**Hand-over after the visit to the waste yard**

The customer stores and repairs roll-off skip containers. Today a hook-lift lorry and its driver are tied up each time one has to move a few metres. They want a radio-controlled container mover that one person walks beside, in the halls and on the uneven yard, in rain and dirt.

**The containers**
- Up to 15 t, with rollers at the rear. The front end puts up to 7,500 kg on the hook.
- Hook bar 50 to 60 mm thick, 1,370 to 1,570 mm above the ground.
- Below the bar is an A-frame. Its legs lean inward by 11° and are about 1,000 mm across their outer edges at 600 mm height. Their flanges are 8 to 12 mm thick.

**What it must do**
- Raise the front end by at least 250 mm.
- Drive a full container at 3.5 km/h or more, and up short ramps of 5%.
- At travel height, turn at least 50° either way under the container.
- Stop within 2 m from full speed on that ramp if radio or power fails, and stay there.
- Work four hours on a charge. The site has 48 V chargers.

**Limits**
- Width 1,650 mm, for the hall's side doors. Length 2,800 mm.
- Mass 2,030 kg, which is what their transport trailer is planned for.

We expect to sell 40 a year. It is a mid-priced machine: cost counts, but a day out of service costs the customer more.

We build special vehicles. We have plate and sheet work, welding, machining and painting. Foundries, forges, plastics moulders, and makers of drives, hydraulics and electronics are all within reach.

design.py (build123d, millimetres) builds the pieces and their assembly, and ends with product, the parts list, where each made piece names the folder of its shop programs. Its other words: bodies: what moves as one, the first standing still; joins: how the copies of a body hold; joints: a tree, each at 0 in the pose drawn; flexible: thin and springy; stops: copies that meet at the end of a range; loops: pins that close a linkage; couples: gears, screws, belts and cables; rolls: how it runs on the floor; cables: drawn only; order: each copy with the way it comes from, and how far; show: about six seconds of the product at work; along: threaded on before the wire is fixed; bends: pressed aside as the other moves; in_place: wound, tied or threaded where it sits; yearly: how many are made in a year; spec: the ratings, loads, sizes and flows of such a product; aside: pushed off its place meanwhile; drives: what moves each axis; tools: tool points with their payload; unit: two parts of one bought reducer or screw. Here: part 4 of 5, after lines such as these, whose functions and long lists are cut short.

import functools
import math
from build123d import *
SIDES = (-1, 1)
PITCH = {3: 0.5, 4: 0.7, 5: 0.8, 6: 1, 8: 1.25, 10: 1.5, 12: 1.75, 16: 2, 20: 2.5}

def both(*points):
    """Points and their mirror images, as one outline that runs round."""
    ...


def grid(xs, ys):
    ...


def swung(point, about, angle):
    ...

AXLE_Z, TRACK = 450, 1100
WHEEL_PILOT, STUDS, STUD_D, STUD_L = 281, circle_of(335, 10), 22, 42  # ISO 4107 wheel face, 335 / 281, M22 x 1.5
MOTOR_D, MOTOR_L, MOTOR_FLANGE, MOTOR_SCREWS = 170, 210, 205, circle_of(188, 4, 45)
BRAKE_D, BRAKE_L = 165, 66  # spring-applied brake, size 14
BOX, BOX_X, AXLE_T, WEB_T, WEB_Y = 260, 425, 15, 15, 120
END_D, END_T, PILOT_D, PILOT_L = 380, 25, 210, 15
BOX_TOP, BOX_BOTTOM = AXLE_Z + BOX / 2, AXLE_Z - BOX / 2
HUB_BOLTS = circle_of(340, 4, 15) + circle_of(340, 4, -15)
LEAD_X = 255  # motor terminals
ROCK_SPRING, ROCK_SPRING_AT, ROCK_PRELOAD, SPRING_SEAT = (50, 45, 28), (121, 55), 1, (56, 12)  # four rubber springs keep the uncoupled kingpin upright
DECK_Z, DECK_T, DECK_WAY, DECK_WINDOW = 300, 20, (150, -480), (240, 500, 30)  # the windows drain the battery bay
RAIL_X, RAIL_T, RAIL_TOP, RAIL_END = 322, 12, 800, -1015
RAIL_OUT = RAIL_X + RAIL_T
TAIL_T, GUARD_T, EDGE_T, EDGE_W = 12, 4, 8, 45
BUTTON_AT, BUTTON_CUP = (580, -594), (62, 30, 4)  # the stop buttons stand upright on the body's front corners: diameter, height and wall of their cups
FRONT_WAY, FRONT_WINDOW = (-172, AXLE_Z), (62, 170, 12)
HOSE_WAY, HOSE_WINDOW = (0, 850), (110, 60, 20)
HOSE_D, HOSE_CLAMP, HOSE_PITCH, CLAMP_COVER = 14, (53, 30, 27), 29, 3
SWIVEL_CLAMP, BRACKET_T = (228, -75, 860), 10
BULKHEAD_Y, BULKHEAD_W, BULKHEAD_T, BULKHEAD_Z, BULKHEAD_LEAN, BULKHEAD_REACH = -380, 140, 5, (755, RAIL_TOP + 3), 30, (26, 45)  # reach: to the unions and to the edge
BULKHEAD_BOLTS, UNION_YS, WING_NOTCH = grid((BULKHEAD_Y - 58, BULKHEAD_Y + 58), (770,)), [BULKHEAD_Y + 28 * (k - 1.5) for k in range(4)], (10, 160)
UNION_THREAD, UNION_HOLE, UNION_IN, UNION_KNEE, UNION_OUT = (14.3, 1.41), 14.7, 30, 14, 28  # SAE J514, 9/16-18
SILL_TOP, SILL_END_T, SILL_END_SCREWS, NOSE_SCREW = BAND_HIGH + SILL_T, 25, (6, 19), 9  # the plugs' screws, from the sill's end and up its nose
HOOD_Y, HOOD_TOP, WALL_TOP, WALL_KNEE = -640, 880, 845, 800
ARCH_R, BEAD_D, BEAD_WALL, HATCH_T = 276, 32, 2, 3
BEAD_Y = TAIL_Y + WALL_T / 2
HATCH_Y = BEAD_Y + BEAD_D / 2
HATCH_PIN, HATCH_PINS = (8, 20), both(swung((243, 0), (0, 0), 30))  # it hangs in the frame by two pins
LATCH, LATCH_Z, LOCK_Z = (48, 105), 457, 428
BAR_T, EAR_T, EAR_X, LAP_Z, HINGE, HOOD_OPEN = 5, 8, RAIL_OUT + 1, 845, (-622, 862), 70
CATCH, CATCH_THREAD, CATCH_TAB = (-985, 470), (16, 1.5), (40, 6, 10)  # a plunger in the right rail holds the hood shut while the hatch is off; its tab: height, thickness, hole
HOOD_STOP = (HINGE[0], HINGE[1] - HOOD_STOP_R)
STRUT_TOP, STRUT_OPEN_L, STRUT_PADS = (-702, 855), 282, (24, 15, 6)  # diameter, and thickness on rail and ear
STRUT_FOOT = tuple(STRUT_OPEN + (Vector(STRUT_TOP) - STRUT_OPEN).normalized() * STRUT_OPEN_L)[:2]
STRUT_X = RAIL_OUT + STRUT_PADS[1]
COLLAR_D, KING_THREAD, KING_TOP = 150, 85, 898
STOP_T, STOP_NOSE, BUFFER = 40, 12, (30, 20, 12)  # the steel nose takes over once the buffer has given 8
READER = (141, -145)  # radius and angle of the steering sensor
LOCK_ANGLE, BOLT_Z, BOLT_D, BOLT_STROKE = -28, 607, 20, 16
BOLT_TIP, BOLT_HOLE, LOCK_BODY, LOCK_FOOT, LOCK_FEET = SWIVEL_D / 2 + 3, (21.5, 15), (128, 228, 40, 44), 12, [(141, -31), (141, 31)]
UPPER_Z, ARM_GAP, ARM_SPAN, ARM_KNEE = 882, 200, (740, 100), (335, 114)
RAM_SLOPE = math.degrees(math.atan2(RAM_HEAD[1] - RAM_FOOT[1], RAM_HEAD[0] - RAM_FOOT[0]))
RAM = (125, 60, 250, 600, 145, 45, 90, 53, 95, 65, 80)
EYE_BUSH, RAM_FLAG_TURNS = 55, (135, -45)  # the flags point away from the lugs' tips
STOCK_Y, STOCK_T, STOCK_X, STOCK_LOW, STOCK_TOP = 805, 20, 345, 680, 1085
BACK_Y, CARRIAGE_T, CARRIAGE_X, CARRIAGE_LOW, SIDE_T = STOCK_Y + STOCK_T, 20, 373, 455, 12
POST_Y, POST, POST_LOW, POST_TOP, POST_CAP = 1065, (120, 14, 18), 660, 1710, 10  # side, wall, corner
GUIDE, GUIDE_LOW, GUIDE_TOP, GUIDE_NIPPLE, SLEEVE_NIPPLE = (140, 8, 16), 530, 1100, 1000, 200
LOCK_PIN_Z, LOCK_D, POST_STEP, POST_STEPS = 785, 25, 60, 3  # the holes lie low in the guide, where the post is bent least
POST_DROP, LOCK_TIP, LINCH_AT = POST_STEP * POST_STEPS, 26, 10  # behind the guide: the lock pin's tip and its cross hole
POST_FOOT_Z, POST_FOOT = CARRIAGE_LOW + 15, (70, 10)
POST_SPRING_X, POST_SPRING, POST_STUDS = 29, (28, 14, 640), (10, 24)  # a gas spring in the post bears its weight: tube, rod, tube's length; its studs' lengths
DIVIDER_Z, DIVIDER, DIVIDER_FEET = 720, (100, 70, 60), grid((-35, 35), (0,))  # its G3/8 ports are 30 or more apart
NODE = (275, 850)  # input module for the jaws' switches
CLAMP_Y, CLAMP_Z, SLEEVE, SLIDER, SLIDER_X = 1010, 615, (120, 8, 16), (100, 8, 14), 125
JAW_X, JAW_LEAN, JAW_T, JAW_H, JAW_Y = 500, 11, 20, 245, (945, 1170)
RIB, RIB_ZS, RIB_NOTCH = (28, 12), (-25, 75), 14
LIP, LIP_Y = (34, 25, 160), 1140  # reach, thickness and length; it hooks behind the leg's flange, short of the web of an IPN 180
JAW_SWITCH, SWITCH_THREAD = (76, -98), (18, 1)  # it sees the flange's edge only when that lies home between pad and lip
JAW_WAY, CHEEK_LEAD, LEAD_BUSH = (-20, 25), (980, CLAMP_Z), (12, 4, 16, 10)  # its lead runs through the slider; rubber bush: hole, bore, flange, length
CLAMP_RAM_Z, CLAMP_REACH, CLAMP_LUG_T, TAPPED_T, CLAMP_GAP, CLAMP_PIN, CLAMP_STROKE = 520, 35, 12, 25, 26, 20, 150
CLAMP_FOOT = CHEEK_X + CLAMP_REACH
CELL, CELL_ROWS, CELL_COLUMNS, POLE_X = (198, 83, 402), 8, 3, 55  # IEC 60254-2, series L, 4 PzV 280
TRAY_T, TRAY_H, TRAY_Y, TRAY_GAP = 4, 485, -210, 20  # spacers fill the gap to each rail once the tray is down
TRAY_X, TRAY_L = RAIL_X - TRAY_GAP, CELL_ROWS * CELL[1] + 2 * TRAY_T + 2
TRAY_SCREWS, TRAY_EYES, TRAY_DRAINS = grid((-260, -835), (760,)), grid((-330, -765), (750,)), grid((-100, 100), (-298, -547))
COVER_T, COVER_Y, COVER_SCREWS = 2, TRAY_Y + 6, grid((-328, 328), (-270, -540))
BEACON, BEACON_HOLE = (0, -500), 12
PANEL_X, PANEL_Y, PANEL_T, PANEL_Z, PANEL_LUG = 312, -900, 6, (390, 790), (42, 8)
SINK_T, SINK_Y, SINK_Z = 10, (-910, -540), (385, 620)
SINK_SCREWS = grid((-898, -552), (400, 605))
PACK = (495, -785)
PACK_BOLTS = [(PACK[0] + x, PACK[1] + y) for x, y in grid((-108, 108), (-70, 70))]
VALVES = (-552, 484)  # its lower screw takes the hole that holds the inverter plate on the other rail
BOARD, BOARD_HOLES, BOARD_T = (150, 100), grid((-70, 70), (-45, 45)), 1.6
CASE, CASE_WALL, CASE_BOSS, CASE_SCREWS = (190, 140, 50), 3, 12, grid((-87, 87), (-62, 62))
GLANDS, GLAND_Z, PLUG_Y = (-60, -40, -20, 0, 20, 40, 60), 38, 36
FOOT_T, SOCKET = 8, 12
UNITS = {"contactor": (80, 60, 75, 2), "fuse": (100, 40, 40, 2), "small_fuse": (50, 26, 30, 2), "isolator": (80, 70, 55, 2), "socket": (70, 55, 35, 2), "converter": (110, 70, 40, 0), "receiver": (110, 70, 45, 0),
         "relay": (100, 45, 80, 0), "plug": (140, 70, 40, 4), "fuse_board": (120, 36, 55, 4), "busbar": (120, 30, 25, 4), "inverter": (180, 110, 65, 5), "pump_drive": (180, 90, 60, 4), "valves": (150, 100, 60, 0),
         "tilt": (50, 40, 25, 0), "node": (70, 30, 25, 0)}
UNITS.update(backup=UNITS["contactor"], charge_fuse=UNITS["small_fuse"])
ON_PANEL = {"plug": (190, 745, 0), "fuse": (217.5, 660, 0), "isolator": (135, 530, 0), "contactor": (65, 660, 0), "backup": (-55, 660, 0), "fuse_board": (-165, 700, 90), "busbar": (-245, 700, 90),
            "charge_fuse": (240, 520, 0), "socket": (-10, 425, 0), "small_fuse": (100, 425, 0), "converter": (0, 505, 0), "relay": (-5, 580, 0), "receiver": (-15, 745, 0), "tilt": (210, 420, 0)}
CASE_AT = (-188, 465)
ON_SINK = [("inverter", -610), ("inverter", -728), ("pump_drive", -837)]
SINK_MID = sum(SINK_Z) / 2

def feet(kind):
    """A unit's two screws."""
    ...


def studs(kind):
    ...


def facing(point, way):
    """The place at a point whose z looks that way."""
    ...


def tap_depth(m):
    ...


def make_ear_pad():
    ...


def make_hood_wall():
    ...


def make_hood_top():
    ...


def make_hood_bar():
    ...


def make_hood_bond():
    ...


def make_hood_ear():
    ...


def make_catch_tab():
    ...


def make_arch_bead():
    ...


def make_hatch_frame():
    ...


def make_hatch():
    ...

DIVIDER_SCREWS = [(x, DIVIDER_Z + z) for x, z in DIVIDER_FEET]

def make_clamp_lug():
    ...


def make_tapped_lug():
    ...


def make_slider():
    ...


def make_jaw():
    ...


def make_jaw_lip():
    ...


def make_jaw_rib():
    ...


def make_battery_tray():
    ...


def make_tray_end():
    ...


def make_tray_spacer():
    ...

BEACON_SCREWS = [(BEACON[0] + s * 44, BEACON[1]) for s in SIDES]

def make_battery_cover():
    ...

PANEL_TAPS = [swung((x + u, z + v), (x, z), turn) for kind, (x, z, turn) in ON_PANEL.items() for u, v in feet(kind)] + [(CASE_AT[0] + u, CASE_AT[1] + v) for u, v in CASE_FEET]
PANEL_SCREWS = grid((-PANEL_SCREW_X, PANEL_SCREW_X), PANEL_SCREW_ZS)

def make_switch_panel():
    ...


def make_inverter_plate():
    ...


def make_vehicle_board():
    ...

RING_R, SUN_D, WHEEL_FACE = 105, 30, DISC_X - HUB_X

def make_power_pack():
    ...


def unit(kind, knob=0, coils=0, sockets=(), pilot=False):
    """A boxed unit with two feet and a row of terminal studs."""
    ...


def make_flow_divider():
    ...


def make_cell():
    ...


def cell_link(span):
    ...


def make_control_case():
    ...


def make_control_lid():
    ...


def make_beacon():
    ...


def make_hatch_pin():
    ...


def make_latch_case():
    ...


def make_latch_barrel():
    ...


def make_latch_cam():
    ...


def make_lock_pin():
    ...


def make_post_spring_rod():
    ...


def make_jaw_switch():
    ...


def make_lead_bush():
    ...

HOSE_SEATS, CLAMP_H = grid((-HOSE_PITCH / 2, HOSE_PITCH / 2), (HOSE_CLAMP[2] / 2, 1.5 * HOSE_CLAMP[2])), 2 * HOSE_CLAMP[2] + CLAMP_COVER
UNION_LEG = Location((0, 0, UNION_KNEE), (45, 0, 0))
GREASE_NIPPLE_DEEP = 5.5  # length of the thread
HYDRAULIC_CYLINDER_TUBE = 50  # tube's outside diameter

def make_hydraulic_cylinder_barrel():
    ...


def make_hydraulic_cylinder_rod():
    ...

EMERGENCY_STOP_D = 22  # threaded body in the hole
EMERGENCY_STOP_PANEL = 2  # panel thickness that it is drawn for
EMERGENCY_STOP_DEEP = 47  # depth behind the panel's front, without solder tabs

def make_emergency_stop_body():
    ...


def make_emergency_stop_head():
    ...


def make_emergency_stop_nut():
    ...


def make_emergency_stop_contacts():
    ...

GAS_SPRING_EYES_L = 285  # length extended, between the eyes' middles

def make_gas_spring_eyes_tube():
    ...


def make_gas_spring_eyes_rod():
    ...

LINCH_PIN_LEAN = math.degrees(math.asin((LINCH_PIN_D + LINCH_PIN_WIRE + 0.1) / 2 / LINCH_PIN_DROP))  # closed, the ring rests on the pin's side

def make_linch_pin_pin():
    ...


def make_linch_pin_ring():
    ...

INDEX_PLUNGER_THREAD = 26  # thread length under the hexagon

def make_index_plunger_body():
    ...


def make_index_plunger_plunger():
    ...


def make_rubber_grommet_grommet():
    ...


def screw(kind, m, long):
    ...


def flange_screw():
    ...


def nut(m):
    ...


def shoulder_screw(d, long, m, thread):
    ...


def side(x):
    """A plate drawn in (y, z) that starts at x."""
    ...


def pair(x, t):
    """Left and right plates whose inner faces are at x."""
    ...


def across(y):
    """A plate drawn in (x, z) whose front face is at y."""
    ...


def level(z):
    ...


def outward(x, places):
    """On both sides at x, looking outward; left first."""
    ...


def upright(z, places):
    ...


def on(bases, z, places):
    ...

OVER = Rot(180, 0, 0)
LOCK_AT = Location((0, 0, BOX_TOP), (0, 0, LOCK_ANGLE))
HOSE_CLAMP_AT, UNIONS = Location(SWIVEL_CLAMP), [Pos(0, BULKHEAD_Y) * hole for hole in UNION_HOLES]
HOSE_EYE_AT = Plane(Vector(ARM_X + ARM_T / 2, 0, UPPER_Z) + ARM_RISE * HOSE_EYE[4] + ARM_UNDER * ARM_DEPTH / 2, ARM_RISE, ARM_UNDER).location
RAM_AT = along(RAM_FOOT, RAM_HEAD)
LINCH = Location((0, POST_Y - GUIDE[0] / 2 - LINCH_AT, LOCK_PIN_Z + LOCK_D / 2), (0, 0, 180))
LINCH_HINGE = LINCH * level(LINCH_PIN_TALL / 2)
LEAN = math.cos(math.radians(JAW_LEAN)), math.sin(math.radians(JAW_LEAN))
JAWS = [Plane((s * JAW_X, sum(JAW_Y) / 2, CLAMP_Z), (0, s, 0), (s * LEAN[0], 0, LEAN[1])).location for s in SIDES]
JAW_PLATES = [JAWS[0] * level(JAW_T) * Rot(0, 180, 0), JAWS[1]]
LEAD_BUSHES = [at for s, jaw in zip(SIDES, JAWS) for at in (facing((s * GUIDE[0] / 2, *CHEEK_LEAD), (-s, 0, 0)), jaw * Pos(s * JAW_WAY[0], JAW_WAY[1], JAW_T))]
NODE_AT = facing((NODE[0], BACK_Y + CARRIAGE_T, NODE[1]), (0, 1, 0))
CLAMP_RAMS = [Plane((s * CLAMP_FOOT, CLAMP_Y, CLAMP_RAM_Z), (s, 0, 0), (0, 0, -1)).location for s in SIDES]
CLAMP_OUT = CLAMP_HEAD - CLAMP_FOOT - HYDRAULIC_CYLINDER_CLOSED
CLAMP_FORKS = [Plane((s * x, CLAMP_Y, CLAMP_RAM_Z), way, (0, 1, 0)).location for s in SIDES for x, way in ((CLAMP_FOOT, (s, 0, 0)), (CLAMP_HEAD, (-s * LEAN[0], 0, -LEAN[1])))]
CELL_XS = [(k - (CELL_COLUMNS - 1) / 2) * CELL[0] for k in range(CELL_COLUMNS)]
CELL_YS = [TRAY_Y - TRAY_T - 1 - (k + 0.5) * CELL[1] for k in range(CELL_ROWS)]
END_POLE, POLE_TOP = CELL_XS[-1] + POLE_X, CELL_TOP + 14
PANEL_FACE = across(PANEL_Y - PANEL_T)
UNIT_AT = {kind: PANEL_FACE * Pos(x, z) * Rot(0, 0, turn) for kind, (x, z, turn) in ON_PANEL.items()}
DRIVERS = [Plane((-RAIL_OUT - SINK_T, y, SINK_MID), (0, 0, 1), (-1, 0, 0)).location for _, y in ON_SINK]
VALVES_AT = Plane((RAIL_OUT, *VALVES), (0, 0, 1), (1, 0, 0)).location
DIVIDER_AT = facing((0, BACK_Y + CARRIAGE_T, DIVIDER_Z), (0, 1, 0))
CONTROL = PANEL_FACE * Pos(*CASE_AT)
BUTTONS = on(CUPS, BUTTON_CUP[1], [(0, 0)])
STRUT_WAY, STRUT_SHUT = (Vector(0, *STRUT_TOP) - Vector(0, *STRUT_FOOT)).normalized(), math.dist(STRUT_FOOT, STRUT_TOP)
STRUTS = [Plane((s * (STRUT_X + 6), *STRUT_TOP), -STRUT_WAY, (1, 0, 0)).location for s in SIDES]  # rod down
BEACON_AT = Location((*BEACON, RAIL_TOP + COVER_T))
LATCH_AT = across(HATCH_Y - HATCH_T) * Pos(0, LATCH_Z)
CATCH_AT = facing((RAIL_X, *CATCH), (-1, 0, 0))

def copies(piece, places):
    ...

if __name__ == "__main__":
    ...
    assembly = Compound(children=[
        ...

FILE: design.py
        Pos(POST_SPRING_X, POST_Y, POST_FOOT_Z) * make_post_spring_rod(),  # Post spring rod-1
        Pos(POST_SPRING_X, POST_Y, POST_FOOT_Z - POST_FOOT[1]) * OVER * nut(10),  # Post spring nut-1
        facing((0, POST_Y + GUIDE[0] / 2, LOCK_PIN_Z), (0, 1, 0)) * make_lock_pin(),  # Lock pin-1
        LINCH * make_linch_pin_pin(),  # Linch pin-1
        LINCH_HINGE * Rot(LINCH_PIN_LEAN, 0, 0) * make_linch_pin_ring(),  # Linch ring-1
        *copies(make_slider(), [Plane((s * SLIDER_X, CLAMP_Y, CLAMP_Z), (0, 0, 1), (s, 0, 0)).location for s in SIDES]),  # Slider
        *copies(make_jaw(), JAW_PLATES),  # Jaw
        *copies(make_jaw_switch(), [jaw * Pos(s * JAW_SWITCH[0], JAW_SWITCH[1]) for s, jaw in zip(SIDES, JAWS)]),  # Jaw switch
        *copies(make_lead_bush(), LEAD_BUSHES),  # Lead bush
        NODE_AT * unit("node"),  # Input module-1
        *copies(screw("ISO4762", 6, 20), on([NODE_AT], FOOT_T, feet("node"))),  # Module screw
        *copies(make_jaw_lip(), [Plane((s * JAW_X, LIP_Y, CLAMP_Z), (LEAN[1], 0, -s * LEAN[0]), (0, 1, 0)).location for s in SIDES]),  # Jaw lip
        *copies(make_jaw_rib(), [jaw * Pos(0, z, JAW_T) * Rot(90, 0, 0) for jaw in JAWS for z in RIB_ZS]),  # Jaw rib
        *copies(make_clamp_lug(), on(CLAMP_FORKS, CLAMP_GAP / 2, [(0, 0)])),  # Clamp lug
        *copies(make_tapped_lug(), on(CLAMP_FORKS, -CLAMP_GAP / 2 - TAPPED_T, [(0, 0)])),  # Tapped lug
        *copies(shoulder_screw(CLAMP_PIN, 40, 16, 22), on(CLAMP_FORKS, -CLAMP_GAP / 2, [(0, 0)])),  # Clamp pin
        *copies(make_hydraulic_cylinder_barrel(), CLAMP_RAMS),  # Clamp barrel
        *copies(make_hydraulic_cylinder_rod(), on(CLAMP_RAMS, 0, [(CLAMP_OUT, 0)])),  # Clamp rod
        DIVIDER_AT * make_flow_divider(),  # Flow divider-1
        *copies(screw("ISO4762", 8, 35), on([across(BACK_Y)], 0, DIVIDER_SCREWS)),  # Divider screw
        Location((*PACK, DECK_Z)) * make_power_pack(),  # Power pack-1
        *copies(screw("ISO4017", 8, 20), upright(DECK_Z + 8, PACK_BOLTS)),  # Pack bolt
        VALVES_AT * unit("valves", coils=6),  # Valve bank-1
        Location() * make_battery_tray(),  # Battery tray-1
        *copies(make_tray_end(), [across(TRAY_Y), across(TRAY_Y - TRAY_L + TRAY_T)]),  # Tray end
        *copies(make_cell(), upright(DECK_Z + TRAY_T, grid(CELL_XS, CELL_YS))),  # Cell
        *copies(cell_link(CELL[0] - 2 * POLE_X), upright(POLE_TOP, grid([x + CELL[0] / 2 for x in CELL_XS[:-1]], CELL_YS))),  # Cell link
        *copies(cell_link(CELL[1]), [Location(((-1) ** (k + 1) * END_POLE, y - CELL[1] / 2, POLE_TOP), (0, 0, 90)) for k, y in enumerate(CELL_YS[:-1])]),  # Row link
        *copies(make_tray_spacer(), on(pair(TRAY_X, TRAY_GAP), 0, TRAY_SCREWS)),  # Tray spacer
        *copies(screw("ISO4017", 8, 50), outward(RAIL_OUT, TRAY_SCREWS)),  # Tray bolt
        *copies(nut(8), [place * OVER for place in outward(TRAY_X - TRAY_T, TRAY_SCREWS)]),  # Tray nut
        Location() * make_battery_cover(),  # Battery cover-1
        *copies(screw("ISO7380", 6, 12), upright(RAIL_TOP + COVER_T, COVER_SCREWS)),  # Cover screw
        BEACON_AT * make_rubber_grommet_grommet(),  # Grommet-1
        BEACON_AT * make_beacon(),  # Beacon-1
        *copies(screw("ISO4762", 4, 12), upright(RAIL_TOP + COVER_T + 4, BEACON_SCREWS)),  # Beacon screw
        *copies(nut(4), [place * OVER for place in upright(RAIL_TOP, BEACON_SCREWS)]),  # Beacon nut
        *copies(make_emergency_stop_body(), BUTTONS),  # Stop button
        *copies(make_emergency_stop_head(), BUTTONS),  # Stop head
        *copies(make_emergency_stop_nut(), on(BUTTONS, EMERGENCY_STOP_PANEL - BUTTON_CUP[2], [(0, 0)])),  # Stop nut
        *copies(make_emergency_stop_contacts(), BUTTONS),  # Stop contacts
        side(-RAIL_OUT - SINK_T) * make_inverter_plate(),  # Inverter plate-1
        *copies(screw("ISO4762", 6, 20), outward(RAIL_OUT + SINK_T, SINK_SCREWS)[:len(SINK_SCREWS)]),  # Plate screw
        *copies(unit("inverter", sockets=SIDES), DRIVERS[:2]),  # Inverter
        DRIVERS[2] * unit("pump_drive", sockets=SIDES),  # Pump controller-1
        *copies(screw("ISO4762", 6, 16), on(DRIVERS, FOOT_T, feet("inverter")) + on([VALVES_AT], FOOT_T, feet("valves"))),  # Mounting screw
        across(PANEL_Y) * make_switch_panel(),  # Switch panel-1
        *copies(flange_screw(), on([PANEL_FACE], 0, PANEL_SCREWS)),  # Panel bolt
        UNIT_AT["plug"] * unit("plug", knob=40),  # Battery plug-1
        UNIT_AT["fuse"] * unit("fuse"),  # Fuse-1
        UNIT_AT["fuse_board"] * unit("fuse_board"),  # Fuse board-1
        UNIT_AT["charge_fuse"] * unit("charge_fuse"),  # Charge fuse-1
        UNIT_AT["small_fuse"] * unit("small_fuse"),  # Auxiliary fuse-1
        UNIT_AT["isolator"] * unit("isolator", knob=66),  # Isolator-1
        *copies(unit("contactor"), [UNIT_AT["contactor"], UNIT_AT["backup"]]),  # Contactor
        UNIT_AT["busbar"] * unit("busbar"),  # Busbar-1
        UNIT_AT["socket"] * unit("socket", pilot=True),  # Charge socket-1
        UNIT_AT["converter"] * unit("converter"),  # Converter-1
        UNIT_AT["receiver"] * unit("receiver"),  # Receiver-1
        UNIT_AT["relay"] * unit("relay"),  # Safety relay-1
        UNIT_AT["tilt"] * unit("tilt"),  # Tilt sensor-1
        *copies(screw("ISO4762", 6, 14), on([PANEL_FACE], FOOT_T, PANEL_TAPS)),  # Unit screw
        CONTROL * make_control_case(),  # Control case-1
        CONTROL * level(CASE_BOSS) * make_vehicle_board(),  # Vehicle board-1
        *copies(screw("ISO4762", 3, 8), on([CONTROL], CASE_BOSS + BOARD_T, BOARD_HOLES)),  # Board screw
        CONTROL * level(CASE[2]) * make_control_lid(),  # Control lid-1
        *copies(screw("ISO4762", 4, 12), on([CONTROL], CASE[2] + CASE_WALL, CASE_SCREWS)),  # Lid screw
        Location() * make_hood_wall(),  # Hood wall-1
        Location() * make_hood_top(),  # Hood top-1
        across(HOOD_Y) * make_hood_bar(),  # Hood bar-1
        Location() * make_hood_bond(),  # Hood bond-1
        *copies(make_hood_ear(), pair(EAR_X, EAR_T)),  # Hood ear
        *copies(make_ear_pad(), outward(EAR_X + EAR_T, [STRUT_TOP])),  # Ear pad
        side(RAIL_X + INDEX_PLUNGER_THREAD + 1) * make_catch_tab(),  # Catch tab-1
        CATCH_AT * make_index_plunger_body(),  # Catch body-1
        CATCH_AT * make_index_plunger_plunger(),  # Catch plunger-1
        across(BEAD_Y) * Pos(0, SILL_TOP) * make_arch_bead(),  # Arch bead-1
        across(HATCH_Y + HATCH_T) * Pos(0, SILL_TOP) * make_hatch_frame(),  # Hatch frame-1
        across(HATCH_Y) * Pos(0, SILL_TOP) * make_hatch(),  # Hatch-1
        *copies(make_hatch_pin(), [across(HATCH_Y) * Pos(x, SILL_TOP + z) for x, z in HATCH_PINS]),  # Hatch pin
        LATCH_AT * make_latch_case(),  # Latch case-1
        LATCH_AT * Pos(0, LOCK_Z - LATCH_Z) * make_latch_barrel(),  # Latch barrel-1
        LATCH_AT * Pos(0, LOCK_Z - LATCH_Z) * make_latch_cam(),  # Latch cam-1
        *copies(shoulder_screw(10, 10, 8, 12), outward(RAIL_OUT, [HINGE])),  # Hinge pin
        *copies(screw("ISO4762", 6, 12), outward(RAIL_OUT, [HOOD_STOP])),  # Hood stop
        *copies(make_gas_spring_eyes_tube(), STRUTS),  # Gas spring tube
        *copies(make_gas_spring_eyes_rod(), on(STRUTS, 0, [(STRUT_SHUT - GAS_SPRING_EYES_L, 0)])),  # Gas spring rod
        *copies(shoulder_screw(8, 12, 6, 11), outward(STRUT_X, [STRUT_FOOT]) + outward(STRUT_X, [STRUT_TOP])),  # Strut pin
    ])


def n(name, *numbers):
    """Names of copies."""
    return [f"{name}-{k}" for k in numbers or (1,)]


def upto(name, last, first=1):
    return n(name, *range(first, last + 1))


def one(*names):
    return [f"{name}-1" for name in names]


def made(names, material, finish):
    return {name: {"folder": name.lower().replace(" ", "_"), "material": material, "finish": finish} for name in names.split(", ")}


def bought(name, material, finish, grams, threads=()):
    return {"bought": name, "material": material, "finish": finish, "grams": grams, **({"threads": list(threads)} if threads else {})}


def thread(d, z0, z1, places=((0, 0),), male=False, pitch=None):
    return [{"male": male, "d": d, "pitch": pitch or PITCH[d], "from": [x, y, z0], "to": [x, y, z1]} for x, y in places]


def joined(kind, names, *others):
    return [[a, b, kind] for a in names for b in others]


def put(names, way=None, travel=60):
    return {"put": names, **({"from": list(way), "travel": travel} if way else {})}


def fed(names, *path):
    return {"put": names, "path": [list(move) for move in path]}


def each(names, way, travel=60):
    """Left and right copies, each from its own side."""
    half = len(names) // 2
    return [put(part, (s * way[0], way[1], way[2]), travel) for s, part in zip(SIDES, (names[:half], names[half:]))]


def nuts(name, *path):
    return [fed(n(name, 2 * k - 1, 2 * k), (-s * 20, 0, 0), *path) for k, s in enumerate(SIDES, 1)]


def group(name, *steps):
    return {"group": name, "steps": list(steps)}


def hinge(name, fixed, moves, at, axis=(1, 0, 0), **more):
    return {"name": name, "type": "hinge", "on": fixed, "moves": moves, "at": list(at), "axis": list(axis), **more}


def slide(name, fixed, moves, at, axis, travel, **more):
    return {"name": name, "type": "slide", "on": fixed, "moves": moves, "at": list(at), "axis": list(axis), "range": list(travel), **more}


UP, DOWN, AHEAD, BEHIND, OUT, IN = (0, 0, 1), (0, 0, -1), (0, 1, 0), (0, -1, 0), (1, 0, 0), (-1, 0, 0)
HANDS = list(zip(("left", "right"), SIDES, (1, 2)))
ARM_NAMES = [f"{hand} {height} arm" for hand, _, _ in HANDS for height in ("upper", "lower")]
ON_ARM = {"right upper arm": one("Hose eye")}
S235, S355, DARK, ZINC = "mild steel S235", "structural steel S355", "#2b3036 paint", "zinc steel"
RAM_WAY = (0, math.cos(math.radians(RAM_SLOPE)), math.sin(math.radians(RAM_SLOPE)))
UNLOCKED, RING_OPEN = GUIDE[0] + LOCK_TIP + 6, 110
CLAMP_TRAVEL = (-CLAMP_OUT, CLAMP_STROKE - CLAMP_OUT)
LOCK_WAY = (*swung((-1, 0), (0, 0), LOCK_ANGLE), 0)
REDUCER = "planetary hub reducer 100:1, three stages, 3500 N m, 7000 N m in an emergency stop, 75 kN wheel load, face seal"
MOTOR = "induction motor 48 V 4 kW (S2 60 min) 2400 rpm, IP65, with temperature sensor, encoder and spring-applied brake 45 N m 24 V 50 W with release screws"
WHEEL = "industrial wheel, steel-cord tyre 900 x 280, 24 PR, 10 bar, on rim 9 x 18, 335 / 281, 6500 kg at 6 km/h"
CASTOR_UNIT = "sprung swivel castor 200 x 70, 1500 kg, rubber torsion spring: 7 kN preload, 14 kN at 55 travel"
LIFT_RAM = "hydraulic cylinder 125/60 x 250, 180 bar, bushed eyes, with load-holding valve and stroke sensor, CAN in and out"
CLAMP_UNIT = "hydraulic cylinder 40/25 x 150, eye ends for 20 mm pins, 180 bar, with pilot check valve in the rod port"
LOCK_UNIT = "locking cylinder 28/20 x 16, hardened bolt, spring applied, released by oil at 180 bar, with position switch"
BATTERY = "traction battery 48 V 280 Ah: 24 sealed gel cells 4 PzV 280 with links"
POST_STRUT, LINCH_UNIT = "gas spring 14/28, stroke 600, length 1250, 500 N, studs M10, flats on the rod", "linch pin 6 x 42, shaft up to 28, DIN 11023"
STRUT, LATCH_UNIT = "gas spring with eyes 8/18, stroke 100, length 285, 400 N", "flush quarter-turn latch 48 x 105, snap-in, two-point cam, with key"
BUTTON, CASE_UNIT = "emergency stop button 22 mm, 40 mm head, twist release, 2 NC", "polycarbonate case 190 x 140 x 53, IP65, with glands"
CATCH_UNIT = "index plunger M16x1.5, pin 8, travel 8, with rest position"
# Class 8.8; those in tapped metal are set with threadlocker.
SCREWS = {"Bumper bolt": "ISO4017 M16x40", "Eye plug": "ISO4017 M16x20", "Sill screw": "ISO4762 M6x12", "Skirt screw": "ISO7380 M8x12", "Castor bolt": "ISO4017 M10x25", "Motor screw": "ISO4762 M8x25",
          "Hub bolt": "ISO4017 M16x45", "Steering lock screw": "ISO4762 M12x25", "Rock bolt": "ISO4017 M16x120", "Cap screw": "ISO7380 M8x20", "Reader screw": "ISO4762 M6x16", "Trunnion screw": "ISO10642 M12x30",
          "Pin screw": "ISO10642 M10x25", "Flag screw": "ISO10642 M8x20", "Flag bolt": "ISO4017 M12x25", "Headstock bolt": "ISO4017 M16x40", "Pull bolt": "ISO4762 M20x40", "Flange bolt": "ISO4017 M12x30", "Pad screw": "ISO10642 M8x35",
          "Post screw": "ISO10642 M8x20", "Post spring nut": "ISO7040 M10", "Hose clamp bolt": "ISO4017 M8x65", "Bulkhead bolt": "ISO4017 M8x16", "Pack bolt": "ISO4017 M8x20", "Tray bolt": "ISO4017 M8x50", "Tray nut": "ISO7040 M8", "Cover screw": "ISO7380 M6x12",
          "Beacon screw": "ISO4762 M4x12", "Beacon nut": "ISO10511 M4", "Hood stop": "ISO4762 M6x12", "Cap O-ring": "ORING 162x3", "Weight bolt": "ISO4017 M16x75", "Divider screw": "ISO4762 M8x35", "Module screw": "ISO4762 M6x20", "Sill end screw": "ISO7380 M3x8",
          "Plate screw": "ISO4762 M6x20", "Mounting screw": "ISO4762 M6x16", "Unit screw": "ISO4762 M6x14", "Board screw": "ISO4762 M3x8", "Lid screw": "ISO4762 M4x12"}
ON_THE_PANEL = one("Battery plug", "Fuse", "Fuse board", "Charge fuse", "Auxiliary fuse", "Isolator", "Busbar", "Charge socket", "Converter", "Receiver", "Safety relay", "Tilt sensor", "Control case") + upto("Contactor", 2)
GUARDS = one("Left mudguard", "Right mudguard")
CELLS, LINKS = upto("Cell", CELL_ROWS * CELL_COLUMNS), upto("Cell link", CELL_ROWS * (CELL_COLUMNS - 1)) + upto("Row link", CELL_ROWS - 1)


# Cables and hoses
def route(d, finish, *stretches):
    """A cable or hose. A stretch is a body and the corners that the cable is tied along; between stretches it hangs free."""
    through = []
    for body, *corners in stretches:
        corners = [Vector(corner) for corner in corners]
        ways = [(b - a).normalized() for a, b in zip(corners, corners[1:])]
        marks = [(corners[0], ways[0])]
        for corner, a, b in zip(corners[1:], ways, ways[1:]):
            back = 3.4 * d * math.tan(math.radians(a.get_angle(b)) / 2)
            marks += [(corner - a * back, a), (corner + b * back, b)]
        through += [[body, [round(v, 1) for v in at], [round(v, 3) for v in way]] for at, way in [*marks, (corners[-1], ways[-1])]]
    return {"d": d, "finish": finish, "through": through}


def lead(d, finish, *corners):
    return route(d, finish, ("chassis", *corners))


def stud(kind, k, out=9):
    return (UNIT_AT[kind] * Pos(*studs(kind)[k], UNITS[kind][2] + out)).position


def terminal(driver, k):
    kind = ON_SINK[driver][0]
    return (DRIVERS[driver] * Pos(*studs(kind)[k], UNITS[kind][2] + 9)).position


def gland(k, top):
    """From a plug on the board out through its gland."""
    return [(CONTROL * Pos(GLANDS[k], y, z)).position for y, z in ((PLUG_Y, CASE_BOSS + BOARD_T), (PLUG_Y, GLAND_Z), (top - CASE_AT[1], GLAND_Z))]


def feed(driver, k):
    """Plus (0) from the fuse board or minus (1) from the busbar: each driver has a pair of its own."""
    start, end = stud(("fuse_board", "busbar")[k], 3 - k - driver), terminal(driver, k)
    x = (end.X - 52, end.X - 27, end.X)[driver]
    return lead(14 if driver < 2 else 12, (RED, BLACK)[k], start, (x, start.Y, start.Z), (x, start.Y, end.Z), *[(x, end.Y - 70, end.Z)] * (driver < 2), end)


def phase(driver, k):
    """Inverter 0 feeds the left motor, 1 the right one."""
    start, x, y = terminal(driver, 2 + k), SIDES[driver] * LEAD_X, FRONT_WAY[0] + 8 - 22 * driver
    high, low, end = start.Z + 18 * driver, AXLE_Z + 24 * (k - 1) + 12 * driver, AXLE_Z + 24 * (k - 1)
    step = [(start.X, -700, start.Z), (start.X, -650, high)] if driver else []
    over = [(-100, y, low), (100, y, end)] if driver else []
    return lead(11, ORANGE, start, *step, (start.X, -546, high), (-370, -492, high), (-370, -400, high), (-370, -260, low), (-370, y, low), *over, (x, y, end), (x, -MOTOR_D / 2 - 12, end))


def motor_signal(driver, k):
    """To the encoder and temperature sensor (0) or the brake (1)."""
    s, x, y, z = SIDES[driver], -354 - 14 * k, ON_SINK[driver][1] + 20, AXLE_Z + 52 + 8 * k + 16 * driver
    high, across_y = DRIVER_TOP + 24 + 12 * driver, FRONT_WAY[0] + 14 - 22 * driver
    end_x, end_y = [(151, -58), (185, -BRAKE_D / 2)][k]
    return lead(6, GREY, (x, y, DRIVER_TOP), (x, y, high), (x, -400, high), (x, -250, z), (x, across_y, z), (s * end_x - 90, across_y, z), (s * end_x, across_y + 4, AXLE_Z + 8), (s * end_x, end_y, AXLE_Z + 8))


def in_eye(x, k):
    """The place of a hose in the row that passes under the right upper arm."""
    at = (HOSE_EYE_AT * Pos(17 * k - 38, 0, 12)).position
    return x, at.Y, at.Z

def crossing(start, seat):
    """The stretches from the bulkhead, round the loop and through the swivel's clamp."""
    # The loop is 680 long, for ends that come 570 apart at full lock. It stands free over the battery cover, bends to no less than 75, and keeps 35 from cover, fender and beacon and 70 from the tyre.
    far, clamp = LOOP_FAR * Pos(seat[0], 0, seat[1] - HOSE_CLAMP[2]), HOSE_CLAMP_AT * Pos(seat[0], 0, seat[1])
    return [("chassis", *[(start * level(-UNION_IN - z)).position for z in (0, 20)]), ("chassis", *[(far * Pos(0, s * 5)).position for s in SIDES]),
            ("swivel", *[(clamp * Pos(0, s * HOSE_CLAMP[1] / 2)).position for s in SIDES])]


def to_bulkhead(k):
    """From the valve bank through the mudguard and the inner wing."""
    port, high, end = (RAIL_OUT + 32, VALVES[0] + 24 * (k - 1.5)), 680 - 23 * k, (UNIONS[k] * UNION_LEG * level(UNION_OUT)).position
    return lead(HOSE_D, BLACK, (*port, VALVES[1] + 75), (*port, high), (port[0], end.Y, high), (UNIONS[k] * UNION_LEG * level(UNION_OUT + 12)).position, end)


def hose(k, along_arm, end):
    """From the bulkhead across the steering joint, and along the right upper arm."""
    return route(HOSE_D, BLACK, *crossing(UNIONS[k], HOSE_SEATS[k]), ("right upper arm", (212 + 15 * k, 70, SWIVEL_CLAMP[2] + HOSE_SEATS[k][1] - 5), in_eye(210 + 16 * k, k), *along_arm), end)


def jaw_lead(k):
    """From a jaw's switch under its rib and into the slider, where it is coiled for the jaw's travel, and on to the input module."""
    s, (u, v), (x, y), high, end = SIDES[k], JAW_SWITCH, JAW_WAY, 940 - 15 * k, NODE[0] + 20 * (1 - k)
    on_jaw = [(JAWS[k] * Pos(s * a, b, JAW_T + c)).position for a, b, c in ((u - SWITCH_THREAD[0] / 2, v, 8), (24, v, 3), (-5, -17, 3), (-11, 0, 22), (x, y, 22), (x, y, -60))]
    return route(4, GREY, (f"{HANDS[k][0]} jaw", *on_jaw),
                 ("carriage", (s * SLIDER_X, *CHEEK_LEAD), (s * 45, *CHEEK_LEAD), (s * 45, 955, 880), (s * 45, 945, high), (end, 945, high), (end, 900, NODE[1]), (end, NODE_FACE, NODE[1])))


def clamp_hose(k, port):
    start, x = SIDES[k] * 22, SIDES[k] * (CLAMP_FOOT + CLAMP_PORTS[port])
    y, low, end = DIVIDER_Y - 30 * port, CLAMP_RAM_Z - 80, CLAMP_RAM_Z - HYDRAULIC_CYLINDER_TUBE / 2 - 10
    return route(10, BLACK, ("carriage", (start, y, DIVIDER_Z - DIVIDER[1] / 2), (start, y, 600), (x, y, 600), (x, 925, low), (x, CLAMP_Y, low), (x, CLAMP_Y, end)))


RED, BLACK, ORANGE, GREY = "red rubber", "black rubber", "orange rubber", "grey rubber"
DRIVER_TOP, PUMP_TOP = SINK_MID + UNITS["inverter"][0] / 2 + SOCKET, DECK_Z + 474
PLUS, MINUS, PLUG = (END_POLE, CELL_YS[-1]), (END_POLE, CELL_YS[0]), [stud("plug", k) for k in range(4)]
BUTTON_BACK = RAIL_TOP + BUTTON_CUP[1] - EMERGENCY_STOP_DEEP
READER_END = (*swung((READER[0] + 12, 0), (0, 0), READER[1]), BOX_TOP + 10)
CLAMP_PORTS, DIVIDER_Y = (46, 224), BACK_Y + CARRIAGE_T + 45
LOCK_PORT, LOCK_SWITCH = (*swung((LOCK_BODY[1], 0), (0, 0), LOCK_ANGLE), BOLT_Z), (LOCK_AT * Pos(LOCK_BODY[1] - 36, -LOCK_BODY[2] / 2 - 6, 10)).position
LIFT_PORTS = [(RAM_AT * Pos(-35, RAM[4] / 2 + 14, RAM[8] + z)).position for z in (15, 55)]
STROKE_PORTS = [[(RAM_AT * Pos(-RAM[4] / 2 - out, 0, RAM[8] + z)).position for out in (12, 0)] for z in (115, 160)]
LOOP_FAR = Plane((40, -375, 925), (0.9, 0.4, 0), (0, 0, 1)).location
LEAD_SEAT, LEAD_Y = (HOSE_CLAMP[0] / 2 + 3, HOSE_CLAMP[2]), BULKHEAD_Y + BULKHEAD_W / 2 + 4  # the sensors' lead is tied to the bulkhead and the hoses
NODE_FACE = BACK_Y + CARRIAGE_T + UNITS["node"][2]
PILOT = (UNIT_AT["socket"] * Pos(12, (UNITS["socket"][1] + SOCKET) / 2, 30)).position
CABLES = [
    # battery, plug, fuse, isolator, both contactors, fuse board and busbar
    lead(17, RED, (*PLUS, POLE_TOP), (*PLUS, 825), (PLUG[2].X, PLUG[2].Y, 832), PLUG[2]),
    lead(17, RED, PLUG[3], stud("fuse", 1)),
    lead(17, RED, stud("fuse", 0), (172, -972, 595), stud("isolator", 1)),
    lead(17, RED, stud("isolator", 0), (98, -991, 600), stud("contactor", 1)),
    lead(17, RED, stud("contactor", 0), stud("backup", 1)),
    lead(17, RED, stud("backup", 0), stud("backup", 0) + (-35, 0, -2), stud("fuse_board", 0)),
    lead(17, BLACK, (*MINUS, POLE_TOP + 9), (PLUG[1].X, -360, 770), (PLUG[1].X, -700, 770), (PLUG[1].X, -790, 828), (PLUG[1].X, PLUG[1].Y, 840), PLUG[1]),
    lead(17, BLACK, PLUG[0], (70, -952, 815), stud("busbar", 3) + (0, 0, 70), stud("busbar", 3)),
    # the three drivers and their motors
    *[feed(driver, k) for driver in range(3) for k in (0, 1)],
    *[phase(driver, k) for driver in (0, 1) for k in range(3)],
    *[motor_signal(driver, k) for driver in (0, 1) for k in (0, 1)],
    lead(12, BLACK, terminal(2, 3), (-413, -900, 640), (-413, -900, 856), (PACK[0] - 30, -900, 856), (PACK[0] - 30, PACK[1], 856), (PACK[0] - 30, PACK[1], PUMP_TOP)),
    lead(12, RED, terminal(2, 2), (-440, -918, 600), (-440, -918, 856), (PACK[0] + 30, -918, 856), (PACK[0] + 30, PACK[1], 856), (PACK[0] + 30, PACK[1], PUMP_TOP)),
    # charging socket and converter
    lead(9, RED, stud("fuse", 0), (205, -957, 600), stud("charge_fuse", 0)),
    lead(9, RED, stud("charge_fuse", 1), (235, -975, 462), (50, -975, 455), stud("socket", 1)),
    lead(9, BLACK, stud("socket", 0), (-70, -995, 470), (-235, -995, 560), (-245, -995, 635), stud("busbar", 0)),
    lead(5, RED, stud("isolator", 0), (108, -965, 480), stud("small_fuse", 0)),
    lead(5, RED, stud("small_fuse", 1), (125, -930, 480), (55, -930, 485)),
    lead(5, BLACK, stud("socket", 0), stud("socket", 0) + (0, 0, 33), stud("socket", 0) + (0, 12, 45)),
    # from the vehicle board: drivers' CAN, steering reader and lock switch, beacon, valves, safety relay, receiver and 24 V
    lead(6, GREY, *gland(0, 612), (-290, -930, 612), (-379, -930, 612), (-379, -900, 630), (-379, -862, 630), (-379, -862, DRIVER_TOP)),
    *[lead(6, GREY, (-379, y, DRIVER_TOP), (-379, y, DRIVER_TOP + 24), (-379, y + 60, DRIVER_TOP + 24), (-379, y + 60, DRIVER_TOP)) for y in (-812, -695)],
    route(6, GREY, ("chassis", *gland(1, 595), (-270, -958, 595), (-362, -956, 595), (-362, -880, 668), (-362, -420, 668)), ("kingpin", (-365, -200, 650), (-365, -105, 640), (-190, -133, READER_END[2] + 6), READER_END)),
    route(5, GREY, ("kingpin", LOCK_SWITCH, (135, -118, 596), (50, -145, 596), (-50, -145, 596), (*swung((READER[0] + 5, 10), (0, 0), READER[1]), BOX_TOP + 16))),
    lead(5, GREY, *gland(2, 770), (-208, -918, 803), (-208, -850, 803), (-90, -720, 770), (*BEACON, 770), (*BEACON, RAIL_TOP + COVER_T)),
    lead(6, GREY, *gland(3, 615), (-130, -926, 615), (352, -929, 615), (352, -850, 540), (352, -700, 480), (352, VALVES[0] - 50, 480)),
    lead(6, GREY, *gland(4, 580), (-140, -968, 590), (-55, -968, 590)),
    lead(6, GREY, *gland(5, 600), (-122, -944, 640), (-122, -935, 745), (-70, -935, 745)),
    lead(6, GREY, *gland(6, 570), (-78, -935, 570), (-78, -930, 520), (-55, -930, 520)),
    # stop circuit: supply, charging socket's and receiver's contacts, both contactors, both buttons, and the brakes' supply at both inverters
    lead(5, GREY, (0, -930, 540), (0, -930, 557.5)),
    lead(5, GREY, PILOT, (PILOT.X, -965, PILOT.Z), (20, -965, 530), (20, -965, 557.5)),
    lead(6, GREY, (5, -942, 710), (5, -942, 602.5)),
    *[lead(5, GREY, (x, -965, 602.5), (x, -965, 630)) for x in (-35, 35)],
    lead(6, GREY, (45, -940, 595), (385, -940, 595), (385, -680, 640), (*BUTTON_AT, 700), (*BUTTON_AT, BUTTON_BACK)),
    lead(6, GREY, (-55, -982, 578), (-500, -982, 578), (-560, -800, 640), (-BUTTON_AT[0], BUTTON_AT[1], 700), (-BUTTON_AT[0], BUTTON_AT[1], BUTTON_BACK)),
    lead(5, GREY, (-55, -982, 597), (-390, -982, 597), (-390, -880, 650), (-390, -762, 650), (-390, -762, DRIVER_TOP)),
    lead(5, GREY, (-390, -748, DRIVER_TOP), (-390, -748, 628), (-390, -644, 628), (-390, -644, DRIVER_TOP)),
    # oil: pressure and return, steering lock (free from the mudguard on, as the reader's lead is, for the kingpin to rock), lift cylinder, clamps
    *[lead(16, BLACK, (PACK[0] - 65, PACK[1], z), (372, PACK[1], z), (372, VALVES[0] - 50, z)) for z in (515, 545)],
    route(10, BLACK, ("chassis", (364, VALVES[0] + 50, 545), (364, -430, 545)),
          ("kingpin", (365, -200, 625), (365, -95, 645), (*swung((LOCK_BODY[1] + 25, 0), (0, 0), LOCK_ANGLE), BOLT_Z), LOCK_PORT)),
    *[to_bulkhead(k) for k in range(4)],
    *[hose(k, [in_eye(130, k)], ("lift barrel", LIFT_PORTS[k] + (10, 0, 0), LIFT_PORTS[k])) for k in (0, 1)],
    *[hose(k + 2, [in_eye(100 + 15 * k, k + 2), (100 + 15 * k, 400, 925), (100 + 15 * k, 540, 880)], ("carriage", *[(22 * (2 * k - 1), y, z) for y, z in ((770, HOSE_WAY[1] + 5), (DIVIDER_Y, HOSE_WAY[1] + 5), (DIVIDER_Y, DIVIDER_Z + DIVIDER[1] / 2))])) for k in (0, 1)],
    *[clamp_hose(k, port) for k in (0, 1) for port in (0, 1)],
    # CAN and 24 V on from the valve bank: tilt sensor, stroke sensor, input module; then the jaws' switches
    lead(6, GREY, (364, VALVES[0] - 50, 460), (364, -720, 460), (364, -950, 578), (300, -950, 578), (300, -920, 470), (ON_PANEL["tilt"][0], -920, 470), (ON_PANEL["tilt"][0], -920, 440)),
    route(6, GREY, ("chassis", (350, VALVES[0] + 50, 520), (350, LEAD_Y, 520), (350, LEAD_Y, RAIL_TOP)), *crossing(Pos(0, LEAD_Y - UNION_YS[0]) * UNIONS[0], LEAD_SEAT),
          ("right upper arm", (270, 70, UPPER_Z), in_eye(272, 4.5), in_eye(150, 4.5)), ("lift barrel", *STROKE_PORTS[0])),
    route(6, GREY, ("lift barrel", *STROKE_PORTS[1][::-1]), ("right upper arm", (100, 480, 885), (100, 560, 858)),
          ("carriage", (0, 770, 835), (0, 920, 835), (40, 920, 890), (NODE[0] - 20, 920, 890), (NODE[0] - 20, 895, NODE[1]), (NODE[0] - 20, NODE_FACE, NODE[1]))),
    *[jaw_lead(k) for k in (0, 1)],
]

product = {
    "name": "Radio-controlled mover for roll-off skip containers",
    "yearly": 40,
    "pieces": {
        **made("Axle bottom, Axle top, Axle front, Axle rear, Axle end, Rock boss, Spring seat, Rail, Tail plate, Steering table, Steering stop, Foot lug, Lug floor, Arm, Arm fender, Headstock, Headstock flange, Arm lug, Head lug, Wing gusset, Carriage back, Carriage side, "
               "Carriage roof, Cheek, Sleeve gusset, Post guide, Post foot, Clamp sleeve, Tie boss, Pad seat, Hook, Slider, Jaw, Jaw lip, Jaw rib, Clamp lug, Tapped lug", S355, DARK),
        **made("Post", "structural steel S690", "#3a3c48 paint"),
        **made("Cap bar, Post cap", S355, "#3a3c48 paint"),
        **made("Swivel, Swivel cap, Trunnion, Hose bracket", S355, "#47525c paint"),
        **made("Deck, Counterweight, Belly band, Left mudguard, Right mudguard, Button cup, Inner wing, Side post, Rail pad, Panel lug, Hose eye, Left skirt, Right skirt, Battery tray, Tray end, Battery cover, Bulkhead, "
               "Hood bar, Hood ear, Ear pad, Catch tab", S235, "#2e3034 paint"),
        **made("Bumper, Sill, Sill end, Arch bead, Hatch, Hatch frame", S235, "#3c4046 paint"),
        **made("Hood wall", S235, "#1f78e0 paint"),
        **made("Hood top", "ASA", "#dfe5ea plastic"),
        **made("Switch panel, Pin flag, Tray spacer, Pad shim", S235, ZINC),
        **made("Trunnion cap, Pin cap, Tie bar", "steel C45", ZINC),
        **made("Kingpin", "alloy steel 42CrMo4", DARK),
        **made("Rock pin, Arm pin, Cylinder pin", "alloy steel 42CrMo4", "steel"),
        **made("Bush, Trunnion bush", "phosphor bronze", "bronze"),
        **made("Contact pad", "wear steel 450 HB", DARK),
        **made("Inverter plate", "aluminium 6061-T6", "aluminium"),
        **made("Vehicle board", "FR4", "green plastic"),
        **{name: {"bought": size} for name, size in SCREWS.items()},
        "Eye plug": {"bought": SCREWS["Eye plug"], "finish": "blackened steel"},
        **{name: {"bought": SCREWS[name], "finish": ZINC} for name in ("Skirt screw", "Cap screw", "Trunnion screw", "Pin screw", "Flag screw", "Sill end screw")},
        "Panel bolt": bought("hexagon flange screw M8 x 16, EN 1665, 8.8", "steel", ZINC, 13, thread(8, 0, -16, male=True)),
        "Hood bond": bought("elastic polyurethane adhesive, bead 3 thick", "rubber", "light grey rubber", 270),
        "Wheel nut": bought("wheel nut M22 x 1.5 with captive thrust washer, class 10", "steel", "blackened steel", 140, thread(STUD_D, 0, 27, pitch=1.5)),
        "Tyre": bought(WHEEL, "rubber NR", "#38383a rubber", 55000),
        "Rim": bought(WHEEL, "steel", "#aeb3b8 paint", 27000),
        "Hub spindle": bought(REDUCER, "steel", DARK, 36000, thread(16, 0, 25, HUB_BOLTS) + thread(8, -PILOT_L, 5, MOTOR_SCREWS)),
        "Hub housing": bought(REDUCER, "ductile iron", "#383c44 paint", 42000, thread(STUD_D, WHEEL_FACE, WHEEL_FACE + STUD_L, STUDS, True, 1.5)),
        "Sun shaft": bought(REDUCER, "steel", "steel", 1600),
        "Hub bearing cup": bought(REDUCER, "bearing steel 100Cr6", "ground steel", 1204),
        "Hub bearing cone": bought(REDUCER, "bearing steel 100Cr6", "ground steel", 2446),
        "Motor stator": bought(MOTOR, "steel", "black paint", 19000),
        "Motor rotor": bought(MOTOR, "steel", "steel", 8500),
        "Brake body": bought(MOTOR, "steel", ZINC, 7000),
        "Brake disc": bought(MOTOR, "steel", "blackened steel", 520),
        "Encoder ring": bought(MOTOR, "steel", "steel", 220),
        "Encoder reader": bought(MOTOR, "PA6", "black plastic", 40),
        "Castor plate": bought(CASTOR_UNIT, "steel", DARK, 2400),
        "Castor fork": bought(CASTOR_UNIT, "steel", DARK, 2400),
        "Castor rocker": bought(CASTOR_UNIT, "steel", DARK, 2900),
        "Castor wheel": bought(CASTOR_UNIT, "cast iron with solid tread", "#3c3c3c rubber", 6200),
        "Lower bearing cup": bought("taper roller bearing 30220, 100 x 180 x 37", "bearing steel 100Cr6", "ground steel", 1204),
        "Lower bearing cone": bought("taper roller bearing 30220, 100 x 180 x 37", "bearing steel 100Cr6", "ground steel", 2446),
        "Upper bearing cup": bought("taper roller bearing 30218, 90 x 160 x 32.5", "bearing steel 100Cr6", "ground steel", 825),
        "Upper bearing cone": bought("taper roller bearing 30218, 90 x 160 x 32.5", "bearing steel 100Cr6", "ground steel", 1675),
        "Lock nut": bought("bearing nut M85 x 2, 110 x 16, with locking insert", "steel", "blackened steel", 450, thread(KING_THREAD, 0, 16, pitch=2)),
        "Swivel seal": bought("rotary shaft seal 150 x 180 x 13, type A, NBR", "rubber NBR", "black rubber", 130),
        "Grease nipple": bought("grease nipple M6, DIN 71412 A, straight", ZINC, ZINC, 3.1, thread(6, -GREASE_NIPPLE_DEEP, 0, male=True)),
        "Steering scale": bought("magnetic scale ring 222, self-adhesive", "rubber NBR", "black rubber", 45),
        "Steering reader": bought("magnetic angle reader 24 V, CAN, with two switch inputs, IP67", "PA6", "black plastic", 60),
        "Buffer": bought("rubber bump stop 30 x 20, stud M8 x 12", "rubber CR", "black rubber", 32, thread(8, 0, -BUFFER[2], male=True)),
        "Rock spring": bought("rubber bump stop 50 x 45, 68 Shore A, 300 N/mm, stud M10 x 28", "rubber CR", "black rubber", 150, thread(10, 0, -ROCK_SPRING[2], male=True)),
        "Rock bush": bought("flanged bush 65 x 80 x 55, flange 95 x 5, bronze with graphite plugs, runs dry", "aluminium bronze", "bronze", 800),
        "Hose clamp": bought("two twin hose clamps DIN 3015-3, size 2D, for 14 mm, stacked, with cover plate", "PP", "black plastic", 90),
        "Bulkhead union": bought("45 degree bulkhead union, JIC 9/16-18, 350 bar", "steel", ZINC, 70, thread(UNION_THREAD[0], -2, -UNION_IN, male=True, pitch=UNION_THREAD[1])),
        "Bulkhead nut": bought("bulkhead lock nut 9/16-18", "steel", ZINC, 8, thread(UNION_THREAD[0], 0, 7, pitch=UNION_THREAD[1])),
        "Lead bush": {**bought("rubber strain-relief bush for a 12 mm hole and a 4 mm lead", "rubber EPDM", "black rubber", 1.7), "flexible": True},
        "Jaw switch": bought("inductive switch M18 x 1, flush, 5 mm, 24 V, make and break outputs, IP69K, with lock nut and coiled lead", "stainless steel", "stainless steel", 55, thread(SWITCH_THREAD[0], 0.5, JAW_T, male=True, pitch=SWITCH_THREAD[1])),
        "Input module": bought("input module 24 V, CAN, four switch inputs on M12 sockets, IP67", "PA6", "black plastic", 110),
        "Tilt sensor": bought("two-axis tilt sensor 24 V, CAN, 15 degrees, gyro-compensated, IP67", "PA6", "black plastic", 90),
        "Catch body": bought(CATCH_UNIT, ZINC, ZINC, 35, thread(CATCH_THREAD[0], -1, -INDEX_PLUNGER_THREAD, male=True, pitch=CATCH_THREAD[1])),
        "Catch plunger": bought(CATCH_UNIT, "steel pin, blackened, with a pa6 knob", "black plastic", 35),
        "Steering lock body": bought(LOCK_UNIT, "steel", DARK, 1300),
        "Steering lock bolt": bought(LOCK_UNIT, "steel, hard chromed", "chrome", 200),
        **{f"{name} edging": {**bought(f"rubber edging channel for a {wall} mm wall, cut to length", "rubber EPDM", "black rubber", grams), "flexible": True}
           for name, wall, grams in (("Mudguard", GUARD_T, 40), ("Front", RAIL_T, 40), ("Rear", RAIL_T, 48), ("Axle", WEB_T, 50), ("Hose", STOCK_T + CARRIAGE_T, 45))},
        "Grommet": {**bought("rubber grommet for a 12 mm hole, 12 x 8, 2 mm panel", "rubber", "black rubber", 0.9), "flexible": True},
        "Lift barrel": bought(LIFT_RAM, "steel", DARK, 30000, [{"male": False, "d": 6, "pitch": PITCH[6], "from": [0, -RAM[6] / 2, 0], "to": [0, -EYE_BUSH / 2, 0]}]),
        "Lift pipe": bought(LIFT_RAM, "steel", ZINC, 150),
        "Lift rod": bought(LIFT_RAM, "steel, hard chromed", "chrome", 17500, [{"male": False, "d": 6, "pitch": PITCH[6], "from": [0, RAM[6] / 2, RAM[3]], "to": [0, EYE_BUSH / 2, RAM[3]]}]),
        "Eye bush": bought(LIFT_RAM, "aluminium bronze", "bronze", 315),
        "Clamp barrel": bought(CLAMP_UNIT, "steel", DARK, 2309),
        "Clamp rod": bought(CLAMP_UNIT, "steel, hard chromed", "chrome", 1469),
        "Clamp pin": bought("shoulder screw 20 x 40, M16, ISO 7379, 12.9", "alloy steel 12.9", "blackened steel", 205, thread(16, 0, -22, male=True)),
        "Hinge pin": bought("shoulder screw 10 x 10, M8, ISO 7379, 12.9", "alloy steel 12.9", "blackened steel", 20, thread(8, 0, -12, male=True)),
        "Strut pin": bought("shoulder screw 8 x 12, M6, ISO 7379, 12.9", "alloy steel 12.9", "blackened steel", 12, thread(6, 0, -11, male=True)),
        "Lock pin": bought("hitch pin 25 x 166 with T handle and cross hole 6.5, quenched and tempered", "alloy steel 42CrMo4", ZINC, 850),
        "Linch pin": bought(LINCH_UNIT, "mild steel", ZINC, 13.9),
        "Linch ring": bought(LINCH_UNIT, "spring steel", ZINC, 10),
        "Post spring tube": bought(POST_STRUT, "steel", "black paint", 850, thread(10, 0, POST_STUDS[0], male=True)),
        "Post spring rod": bought(POST_STRUT, "steel", "chrome", 810, thread(10, 0, -POST_STUDS[1], male=True)),
        "Flow divider": bought("hydraulic flow divider with port reliefs 200 bar, G3/8, 210 bar", "steel", ZINC, 2800, thread(8, 0, tap_depth(8), DIVIDER_FEET)),
        "Power pack": bought("hydraulic power pack 48 V 3 kW, gear pump 8 L/min, 7 L tank, filter, relief valve 180 bar", "steel", "black paint", 27000),
        "Valve bank": bought("valve bank 24 V: proportional lift valve, clamp valve, holding valve, steering lock valve, pressure sensors for lift and clamps, CAN in and out", "steel", ZINC, 8000),
        "Cell": bought(BATTERY, "PP", "#d8d8d0 plastic", 19700, thread(10, CELL[2] + 14, CELL[2], both((POLE_X, 0)))),
        "Cell link": bought(BATTERY, "copper", "black plastic", 110, thread(10, 0, -12, both((CELL[0] / 2 - POLE_X, 0)), True)),
        "Row link": bought(BATTERY, "copper", "black plastic", 150, thread(10, 0, -12, both((CELL[1] / 2, 0)), True)),
        "Beacon": bought("low LED beacon with sounder 24 V 5 W", "PC", "orange plastic", 250),
        "Stop button": bought(BUTTON, "PA6", "black plastic", 14, thread(EMERGENCY_STOP_D, -13, -0.5, male=True, pitch=1.5)),
        "Stop head": bought(BUTTON, "PA6", "red plastic", 14),
        "Stop nut": bought(BUTTON, "PA6", "grey plastic", 4, thread(EMERGENCY_STOP_D, -8, -2, pitch=1.5)),
        "Stop contacts": bought(BUTTON, "PA6", "grey plastic", 28),
        "Inverter": bought("traction inverter 48 V 250 A, CAN, with pre-charge, enable input and low-side brake output", "aluminium", "black plastic", 1900),
        "Pump controller": bought("pump motor controller 48 V 150 A, CAN, with pre-charge", "aluminium", "black plastic", 1300),
        "Battery plug": bought("battery connector 320 A 80 V, EN 1175, with pull handle", "PBT-GF30", "grey plastic", 700),
        "Fuse": bought("slow fuse 300 A 80 V in covered holder", "PBT-GF30", "black plastic", 220),
        "Fuse board": bought("covered fuse board 80 V: one feed, fuses 160 A, 160 A and 100 A", "PBT-GF30", "black plastic", 420),
        "Charge fuse": bought("fuse 63 A 80 V in covered holder", "PBT-GF30", "black plastic", 60),
        "Auxiliary fuse": bought("fuse 15 A 80 V in covered holder", "PBT-GF30", "black plastic", 50),
        "Isolator": bought("battery isolator switch 400 A 48 V", "PBT-GF30", "red plastic", 480),
        "Contactor": bought("main contactor 400 A 48 V, coil 24 V, with mirror contact", "PBT-GF30", "black plastic", 900),
        "Busbar": bought("insulated minus busbar 400 A, four studs", "PBT-GF30", "black plastic", 260),
        "Charge socket": bought("charging socket 80 A 48 V with two break contacts that the plug opens", "PC", "blue plastic", 180),
        "Converter": bought("DC converter 48 V to 24 V 300 W, fused", "aluminium", "aluminium", 600),
        "Receiver": bought("safety radio receiver 870 MHz 24 V, CAN, two stop contacts", "PA6", "yellow plastic", 380),
        "Safety relay": bought("two-channel safety relay 24 V with feedback loop, instant and 0.5 s delayed contacts", "PA6", "yellow plastic", 260),
        "Control case": bought(CASE_UNIT, "PC", "light grey plastic", 260, thread(3, CASE_BOSS, 4, BOARD_HOLES) + thread(4, CASE[2], CASE[2] - 14, CASE_SCREWS)),
        "Control lid": bought("clear lid for the polycarbonate case 190 x 140", "PC", "clear", 95),
        "Hatch pin": bought("weld pin 8 x 20, ISO 13918 UT, steel 4.8", "mild steel", ZINC, 7.8),
        "Latch case": bought(LATCH_UNIT, "PA6-GF30", "black plastic", 70),
        "Latch barrel": bought(LATCH_UNIT, "steel", "blackened steel", 45),
        "Latch cam": bought(LATCH_UNIT, "steel", "blackened steel", 185),
        "Gas spring tube": bought(STRUT, "steel", "black paint", 108),
        "Gas spring rod": bought(STRUT, "steel", "chrome", 76),
    },
    "bodies": {
        "chassis": one("Axle bottom"),
        **{f"{hand} wheel": [*n("Hub housing", k), *n("Hub bearing cup", 2 * k - 1, 2 * k), *n("Rim", k), *n("Tyre", k), *upto("Wheel nut", 10 * k, 10 * k - 9)] for hand, _, k in HANDS},
        **{f"{hand} rotor": [f"{name}-{k}" for name in ("Motor rotor", "Sun shaft", "Brake disc", "Encoder ring")] for hand, _, k in HANDS},
        "castor fork": one("Castor fork"),
        "castor rocker": one("Castor rocker"),
        "castor wheel": one("Castor wheel"),
        "kingpin": [*one("Kingpin", "Steering table", "Rock pin", "Rock bolt", "Lower bearing cone", "Upper bearing cone", "Lock nut", "Steering reader", "Steering lock body"),
                    *[copy for name in ("Steering stop", "Buffer", "Reader screw", "Steering lock screw") for copy in upto(name, 2)]],
        "swivel": [*one("Swivel", "Hose bracket", "Hose clamp", "Hose clamp bolt", "Lug floor", "Cap O-ring", "Swivel cap", "Grease nipple", "Steering scale", "Swivel seal", "Lower bearing cup", "Upper bearing cup", "Cylinder pin"), *upto("Cap screw", 6), *upto("Trunnion", 4),
                   *upto("Trunnion cap", 4), *upto("Trunnion screw", 4), *upto("Foot lug", 2), *n("Pin flag", 5), *n("Flag screw", 9, 10), *n("Flag bolt", 5)],
        **{name: [*n("Arm", k), *n("Trunnion bush", k), *n("Bush", k), *n("Grease nipple", 2 * k, 2 * k + 1), *ON_ARM.get(name, [])] for k, name in enumerate(ARM_NAMES, 1)},
        "steering lock": one("Steering lock bolt"),
        **{f"{hand} stop button": n("Stop head", k) for hand, _, k in HANDS},
        "lift barrel": one("Lift barrel", "Lift pipe", "Eye bush") + n("Grease nipple", 10),
        "lift rod": one("Lift rod") + n("Eye bush", 2) + n("Grease nipple", 11),
        "carriage": [*one("Headstock", "Headstock flange", "Carriage back", "Carriage roof", "Post guide", "Post foot", "Post spring nut", "Input module", "Flow divider", "Hose edging", "Post spring rod"), *n("Cylinder pin", 2),
                     *n("Pin flag", 6), *n("Flag screw", 11, 12), *n("Flag bolt", 6), *upto("Grease nipple", 14, 12),
                     *[copy for name in ("Arm pin", "Pin flag", "Flag bolt", "Arm lug", "Flange bolt", "Pull bolt", "Tie boss", "Pin cap", "Pin screw", "Pad shim") for copy in upto(name, 4)],
                     *[copy for name in ("Head lug", "Wing gusset", "Carriage side", "Cheek", "Sleeve gusset", "Clamp sleeve", "Module screw", "Tie bar", "Pad seat", "Contact pad", "Divider screw") for copy in upto(name, 2)],
                     *[copy for name in ("Clamp lug", "Tapped lug", "Clamp pin", "Lead bush") for copy in n(name, 1, 3)], *upto("Flag screw", 8), *upto("Pad screw", 8), *upto("Headstock bolt", 8)],
        "post": one("Post", "Cap bar", "Post cap", "Hook", "Post spring tube") + upto("Post screw", 2),
        "lock pin": one("Lock pin"),
        "linch pin": one("Linch pin"),
        "linch ring": one("Linch ring"),
        **{f"{hand} jaw": [*[f"{name}-{k}" for name in ("Slider", "Jaw", "Jaw lip", "Jaw switch")], *n("Jaw rib", 2 * k - 1, 2 * k), *[f"{name}-{2 * k}" for name in ("Clamp lug", "Tapped lug", "Clamp pin", "Lead bush")]] for hand, _, k in HANDS},
        **{f"{hand} clamp {part}": n(f"Clamp {part}", k) for hand, _, k in HANDS for part in ("barrel", "rod")},
        "hood": [*one("Hood wall", "Hood top", "Hood bar", "Hood bond", "Arch bead", "Hatch frame", "Catch tab"), *upto("Hood ear", 2), *upto("Ear pad", 2), *n("Strut pin", 3, 4)],
        "hatch": one("Hatch", "Latch case") + upto("Hatch pin", 2),
        "latch": one("Latch barrel", "Latch cam"),
        "hood catch": one("Catch plunger"),
        **{f"{hand} strut {part}": n(f"Gas spring {part}", k) for hand, _, k in HANDS for part in ("tube", "rod")},
    },
    "joins": [  # welds are MAG fillets, bevel welds at the trunnions and the jaws' lips (ground flush on the land), and TIG on the hood
        *joined("weld", one("Axle front", "Axle rear"), "Axle bottom-1", *upto("Axle top", 2), *upto("Spring seat", 2)),
        *joined("weld", upto("Axle end", 2), "Axle bottom-1", "Axle front-1", "Axle rear-1"),
        *joined("weld", upto("Steering stop", 2) + one("Kingpin"), "Steering table-1"),
        *[[f"Rock boss-{k}", web, "weld"] for k, web in enumerate(one("Axle rear", "Axle front"), 1)],
        *[[f"Rock bush-{k}", f"Rock boss-{k}", "press"] for k in (1, 2)],
        *joined("press", one("Lower bearing cone", "Upper bearing cone"), "Kingpin-1"),
